Installers of network and audio cabinets leave empty height units, often at the top or bottom or beside passively cooled equipment. Through the gap, fingers and dropped screws reach the wiring, and the rack looks unfinished. They need a vented 1U blanking panel for a 19-inch rack: it covers the gap, lets air through in either direction, and stays in place for years. It is not meant for use between fan-cooled servers, where hot air must not return.

One person fits it from the front with a screwdriver, using the rack's own M6 screws and cage nuts. It must come out the same way while the panels above and below stay in place. Hands will lean on it now and then. It is black, like the rack around it, and lives indoors in dry or slightly damp rooms.

This is a cheap catalogue accessory, and price decides most sales.

| Item | Target or limit |
|---|---|
| Yearly volume | 30,000 |
| Rack standard | EIA-310 / IEC 60297, 19 inch, 1U |
| Front width | 482.6 mm |
| Unit height | 44.45 mm; panel at most 44.0 mm, finish included |
| Screw centres | 465.1 mm across; 6.35 and 38.1 mm up the unit |
| Opening between posts | 450 mm |
| Error in post spacing to absorb | 1.5 mm |
| Reach behind the post faces | At most 10 mm, because of cables |
| Mass | At most 250 g |
| Air flow at 10 Pa | At least 12 L/s |
| Openings | Nothing 6 mm thick may pass |
| Hand push of 50 N at mid-span, centred or at the top or bottom edge | At most 3 mm deflection, no lasting bend |
| Finish | Black, no rust in ten years indoors |

**Design reasoning**

**What the rack fixes, and what is left**

The standard fixes the outline and the screw centres. Three demands pull against each other: the face must be open enough for 12 L/s, stiff enough for a hand, and light and cheap.

- Air: with a discharge coefficient of 0.6 and air at 1.2 kg/m³, 10 Pa drives √(2 × 10 / 1.2) = 4.1 m/s. The free area needed is 0.012 / (0.6 × 4.1) = 4,900 mm².
- Push: 50 N in the middle of a 450 mm span gives a bending moment of 50 × 450 / 4 = 5,625 N·mm. The worst place is the top or bottom edge, where one side takes most of it.
- Weight is only 2 N, so the screws have little to carry.

**Getting stiffness out of thin sheet**

1. **A shallow channel, not a flat plate.** The face has a flange folded rearward along its top and bottom edges. A flat steel plate with the same slots would need to be about 4.7 mm thick to stay within 3 mm, and would weigh about 540 g. An unfilled plastic moulding fails too. Even a solid ABS bar, 43.65 mm high and 13 mm deep (10 mm behind the posts plus a 3 mm ear), would bend about 5 mm at a modulus of 2,300 MPa.

2. **Steel HC260LA, 1.2 mm thick.** It is a stock gauge and folds well. DC01 would be cheaper, but its softest sheet yields at 140 MPa, and an edge push can bring 196 MPa. Aluminium in the same shape would bend three times as far, 3.5 mm even with both flanges sharing the push. Thicker aluminium would work but costs more. Steel of 1.5 mm would bring the panel to about 255 g with its coat, over the limit. Steel of 1.0 mm would raise the stresses by about a fifth, to some 235 MPa at worst against a yield of 260 MPa, which is too close while the relief roots are untested.

3. **Overall depth 10 mm.** The ears are 1.2 mm thick, so the flanges reach 8.8 mm behind the post faces. At a slot, each side of the panel is an angle, 8.8 mm of border and 10 mm of flange, with a second moment of about 194 mm⁴.
   - Both sides sharing: 50 × 450³ / (48 × 210,000 × 388) = 1.2 mm.
   - One side alone: 2.3 mm.

   The bars tie the two sides together, so an edge push should fall between these figures.

**Openings that pass air but not M6 screws**

4. **One row of 53 upright slots, 4.5 × 26 mm, at 8.05 mm pitch.** The free area is 53 × 4.5 × 26 ≈ 6,200 mm² bare and about 5,900 mm² after coating. An M6 screw cannot pass. Round holes at the 6 mm limit would need more than 170 punches for the same minimum air, against 53 here.

5. **Borders left whole.** The slots stop 6.4 mm short of the bends, so folding does not distort them and the border works with its flange. The bars are 3.55 mm wide, about three sheet thicknesses, which suits piercing. Slot corners have a 0.6 mm radius because sharp punch corners chip.

**Ears that land flat on imperfect posts**

6. **Flanges 440 mm long, ears flat.** The flanges enter the 450 mm opening with 5 mm to spare at each end. The backs of the ears are the depth stop.

7. **Four closed oblong holes, 10.7 × 7 mm, long axis horizontal.** After coating, an M6 screw has about 2.3 mm of play each way sideways and 0.4 mm each way in height. A round hole giving 1.5 mm each way would be 9.2 mm across and leave only 1.35 mm of metal to the ear's edge. The oblong leaves 2.45 mm, just over two thicknesses.

8. **Height 43.65 mm.** With up to 0.08 mm of coat on each face it measures 43.8 mm, so about 0.6 mm remains between equal neighbours.

**Where a bend meets a flat ear**

9. **A round-ended relief at each flange end, 1.2 mm wide and 3 mm deep.** The bend zone ends 2.4 mm in from the edge, so the relief runs 0.6 mm past it. A closed slit would tear in the fold and could not be washed or coated inside. The relief stays about 1.04 mm open after coating and lies 6.6 mm from the nearest mounting hole. One thickness is as narrow as the punch should be.

**Making 30,000 a year**

10. **Progressive die.** A turret press and brake need no special tool, but machine time on every piece outweighs the die at this volume. I estimate about $0.40 a piece for tool and press over three years, against $1.30 of machine time, still to be confirmed.
    - The panel lies across the strip, so the bends cross the rolling direction.
    - The front face is up, so the burr is at the rear.
    - Alternate slots are pierced at two stations. This leaves 11.6 mm of die between openings instead of 3.55 mm.
    - The inside bend radius is 1.2 mm, the same on both flanges.
    - The strip carries each piece by its ears. The parting cut crosses the earlier outline cut at the 0.5 mm chamfers beside the reliefs, which avoids slivers.

11. **Black powder, RAL 9005, 60 to 80 microns over iron phosphate.** It covers the cut edges as well as the faces, which pre-painted coil would not.

**Bought in**

Steel coil, powder and a bag. Screws, washers and cage nuts belong to the rack.

**Factory sequence**

1. Pierce pilots, mounting holes and slots in flat strip.
2. Cut the flange outlines and reliefs.
3. Fold both flanges rearward.
4. Cut round both ears to free the panel.
5. Degrease, phosphate, hang by a mounting hole, coat and cure.
6. Check width, hole centres, flatness and film thickness, then bag.

**Fitting in the rack**

1. Clip four cage nuts into the posts.
2. Set the ears against the posts and start all four screws.
3. Level the panel, then tighten. The play in height lets it hang about 0.4 mm low, which would leave only about 0.2 mm to the panel below.

**Check against the brief**

| Target | Verdict |
|---|---|
| 30,000 a year | Met: suits a progressive die |
| Front width 482.6 mm | Met: 482.6 mm before coating, under 0.2 mm more after |
| Height at most 44.0 mm | Met: 43.8 mm coated |
| Screw centres | Met: 465.1 × 31.75 mm, centred in the unit |
| 450 mm opening | Met: 440 mm flanges |
| 1.5 mm post error | Met: 2.3 mm each way, even if one side takes it all |
| Reach at most 10 mm | Met: 8.8 mm |
| Mass at most 250 g | Met: 200 g nominal, about 209 g by sum (26.0 cm³ × 7.85 = 204 g of steel, plus about 5 g of coat) |
| 12 L/s at 10 Pa | Met by calculation: 0.6 × 0.0059 × 4.1 = 14.5 L/s; coefficient to be tested |
| Nothing 6 mm thick passes | Met: slots 4.5 mm wide |
| Deflection at most 3 mm | Met by calculation: 1.2 mm centred, at most about 2.3 mm at an edge |
| No lasting bend | Not yet assured: mid-span holds by calculation, with up to 196 MPa under an edge push against a yield of at least 260 MPa, but a small spot at the relief roots is expected to yield, so the reliefs must be reshaped and then tested |
| Comes out alone from the front | Met: four screws, and about 0.6 mm to each neighbour when level |
| Black | Met: RAL 9005 |
| Ten years without rust | To be tested: coated panels in damp heat, watching the cut edges and the mark left by the hanging hook |
| Low price | Not fully costed: steel, coating and packing are still to be priced |

**Trade-offs, and a point still open**

- **Strength margin is thin.** The flange edge at mid-span sees 5,625 × 6.77 / 388 = 98 MPa with both sides sharing, and up to 196 MPa if one side works alone. HC260LA yields at 260 MPa or more, a third above that worst case; it costs more than DC01 and springs back further in the fold. By the same sums, about 130 N at the centre leaves a set, and about 65 N at an edge if one side works alone. The relief roots are a second weak place, where I expect a small spot to yield under an edge push. The brief allows no lasting bend, so this stays open: the stress there must be worked out, and the reliefs widened to a larger end radius, and deepened to keep clear of the bend, until it stays below yield. They have to be tested in this steel before release. This is a cover, not a handhold.
- **The coat insulates the panel.** Plain screws do not earth it. A site that bonds its blanks needs a paint-piercing toothed washer under one screw.

design.py (build123d, millimetres) builds the pieces and their assembly, and ends with product, the parts list, where each made piece names the folder of its shop programs. Its other words: bodies: what moves as one, the first standing still; order: each copy with the way it comes from, and how far; stands: false if it is held, hung or bolted down; mounted: what a wall, door or bench holds; part_of: the larger machine; yearly: how many are made in a year; spec: the ratings, loads, sizes and flows of such a product; tools: tool points with their payload.

FILE: design.py
"""Vented 1U blanking panel for a 19-inch rack: one steel pressing, powder coated black."""
from build123d import *


# Rack face: EIA-310 / IEC 60297, 19 inch, 1U
RACK_UNIT = 44.45
UNIT_GAP = 0.8
WIDTH = 482.6
HEIGHT = RACK_UNIT - UNIT_GAP
HOLE_SPAN = 465.1
HOLE_RISE = 31.75
HOLE_LENGTH = 10.7  # oblong, for M6 rack screws
HOLE_WIDTH = 7

# Sheet and flanges
THICKNESS = 1.2  # stock gauge
CORNER_RADIUS = 1.5
DEPTH = 10
FLANGE_LENGTH = 440  # passes the 450 between the posts
BEND_RADIUS = 1.2  # inside
OUTER_RADIUS = BEND_RADIUS + THICKNESS

# Round-ended reliefs free each end of a bend from the ear
RELIEF_WIDTH = THICKNESS  # the narrowest that a punch cuts; a closed slit would tear
RELIEF_DEPTH = OUTER_RADIUS + THICKNESS / 2  # past the bend zone
RELIEF_CHAMFER = 0.5  # on the ear's corner, where two cuts cross

# Vents
VENT_COUNT = 53
VENT_PITCH = 8.05
VENT_WIDTH = 4.5
VENT_HEIGHT = 26
VENT_RADIUS = 0.6  # sharp punch corners would chip


def make_panel():
    """The origin is the middle of the front face; the flanges point to +y."""
    with BuildPart() as panel:
        # Channel: the face and both flanges; the lower one mirrors the upper
        with BuildSketch(Plane.YZ) as section:
            Rectangle(DEPTH, HEIGHT, align=(Align.MIN, Align.CENTER))
            fillet(section.vertices().group_by(Axis.X)[0], OUTER_RADIUS)
            with Locations((THICKNESS + DEPTH, 0)):
                RectangleRounded(2 * DEPTH, HEIGHT - 2 * THICKNESS, BEND_RADIUS, mode=Mode.SUBTRACT)
        extrude(amount=FLANGE_LENGTH / 2, both=True)
        fillet(panel.edges().filter_by(Axis.Z).group_by(Axis.Y)[-1], CORNER_RADIUS)

        # Flat ears, relieved where they meet the bends
        with BuildSketch(Plane.XZ) as ears:
            RectangleRounded(WIDTH, HEIGHT, CORNER_RADIUS)
            with GridLocations(FLANGE_LENGTH + RELIEF_WIDTH, HEIGHT, 2, 2):
                SlotOverall(2 * RELIEF_DEPTH, RELIEF_WIDTH, rotation=90, mode=Mode.SUBTRACT)
            Rectangle(FLANGE_LENGTH, HEIGHT, mode=Mode.SUBTRACT)
            rim = ears.vertices().group_by(lambda corner: round(abs(corner.Y), 3))[-1]
            chamfer(rim.group_by(lambda corner: round(abs(corner.X), 3))[0], RELIEF_CHAMFER)
        extrude(amount=-THICKNESS)

        # Mounting holes and the row of vents
        with BuildSketch(Plane.XZ):
            with GridLocations(HOLE_SPAN, HOLE_RISE, 2, 2):
                SlotOverall(HOLE_LENGTH, HOLE_WIDTH)
            with GridLocations(VENT_PITCH, 0, VENT_COUNT, 1):
                RectangleRounded(VENT_WIDTH, VENT_HEIGHT, VENT_RADIUS)
        extrude(amount=-THICKNESS, mode=Mode.SUBTRACT)
    return panel.part


if __name__ == "__main__":
    assembly = Compound(children=[
        Location((0, 0, HEIGHT / 2)) * make_panel(),  # Panel-1
    ])

product = {
    "name": "Vented 1U blanking panel for a 19-inch rack",
    "yearly": 30000,
    # The finish is black powder, RAL 9005, over iron phosphate
    # Coated all over; a rack that bonds its blanks has a toothed washer under a screw
    "pieces": {"Panel": {"folder": "panel", "material": "steel HC260LA", "finish": "black paint"}},
    "bodies": {"frame": ["Panel-1"]},
    "order": [{"put": ["Panel-1"]}],
    "stands": False,
    "mounted": ["Panel-1"],  # held at its two ears only, and free between the posts
    "part_of": "19-inch rack",
    "spec": {
        "size": [WIDTH, DEPTH, HEIGHT],
        "grams": 200,
        "mates": [["Panel-1", "rack 19 1U"]],
        # A swap undoes four loose M6 screws, which belong to the rack and are not drawn
        "swap": {"pull": [0, -1, 0], "grip": "Panel-1", "tools": True},
        "air": {"in": [0, -1, 0], "watts": 0},  # no heat of its own; air passes either way
        "loads": [{"on": "Panel-1", "newtons": 50, "way": [0, 1, 0], "at": [0, 0, HEIGHT - OUTER_RADIUS]}],
    },
}
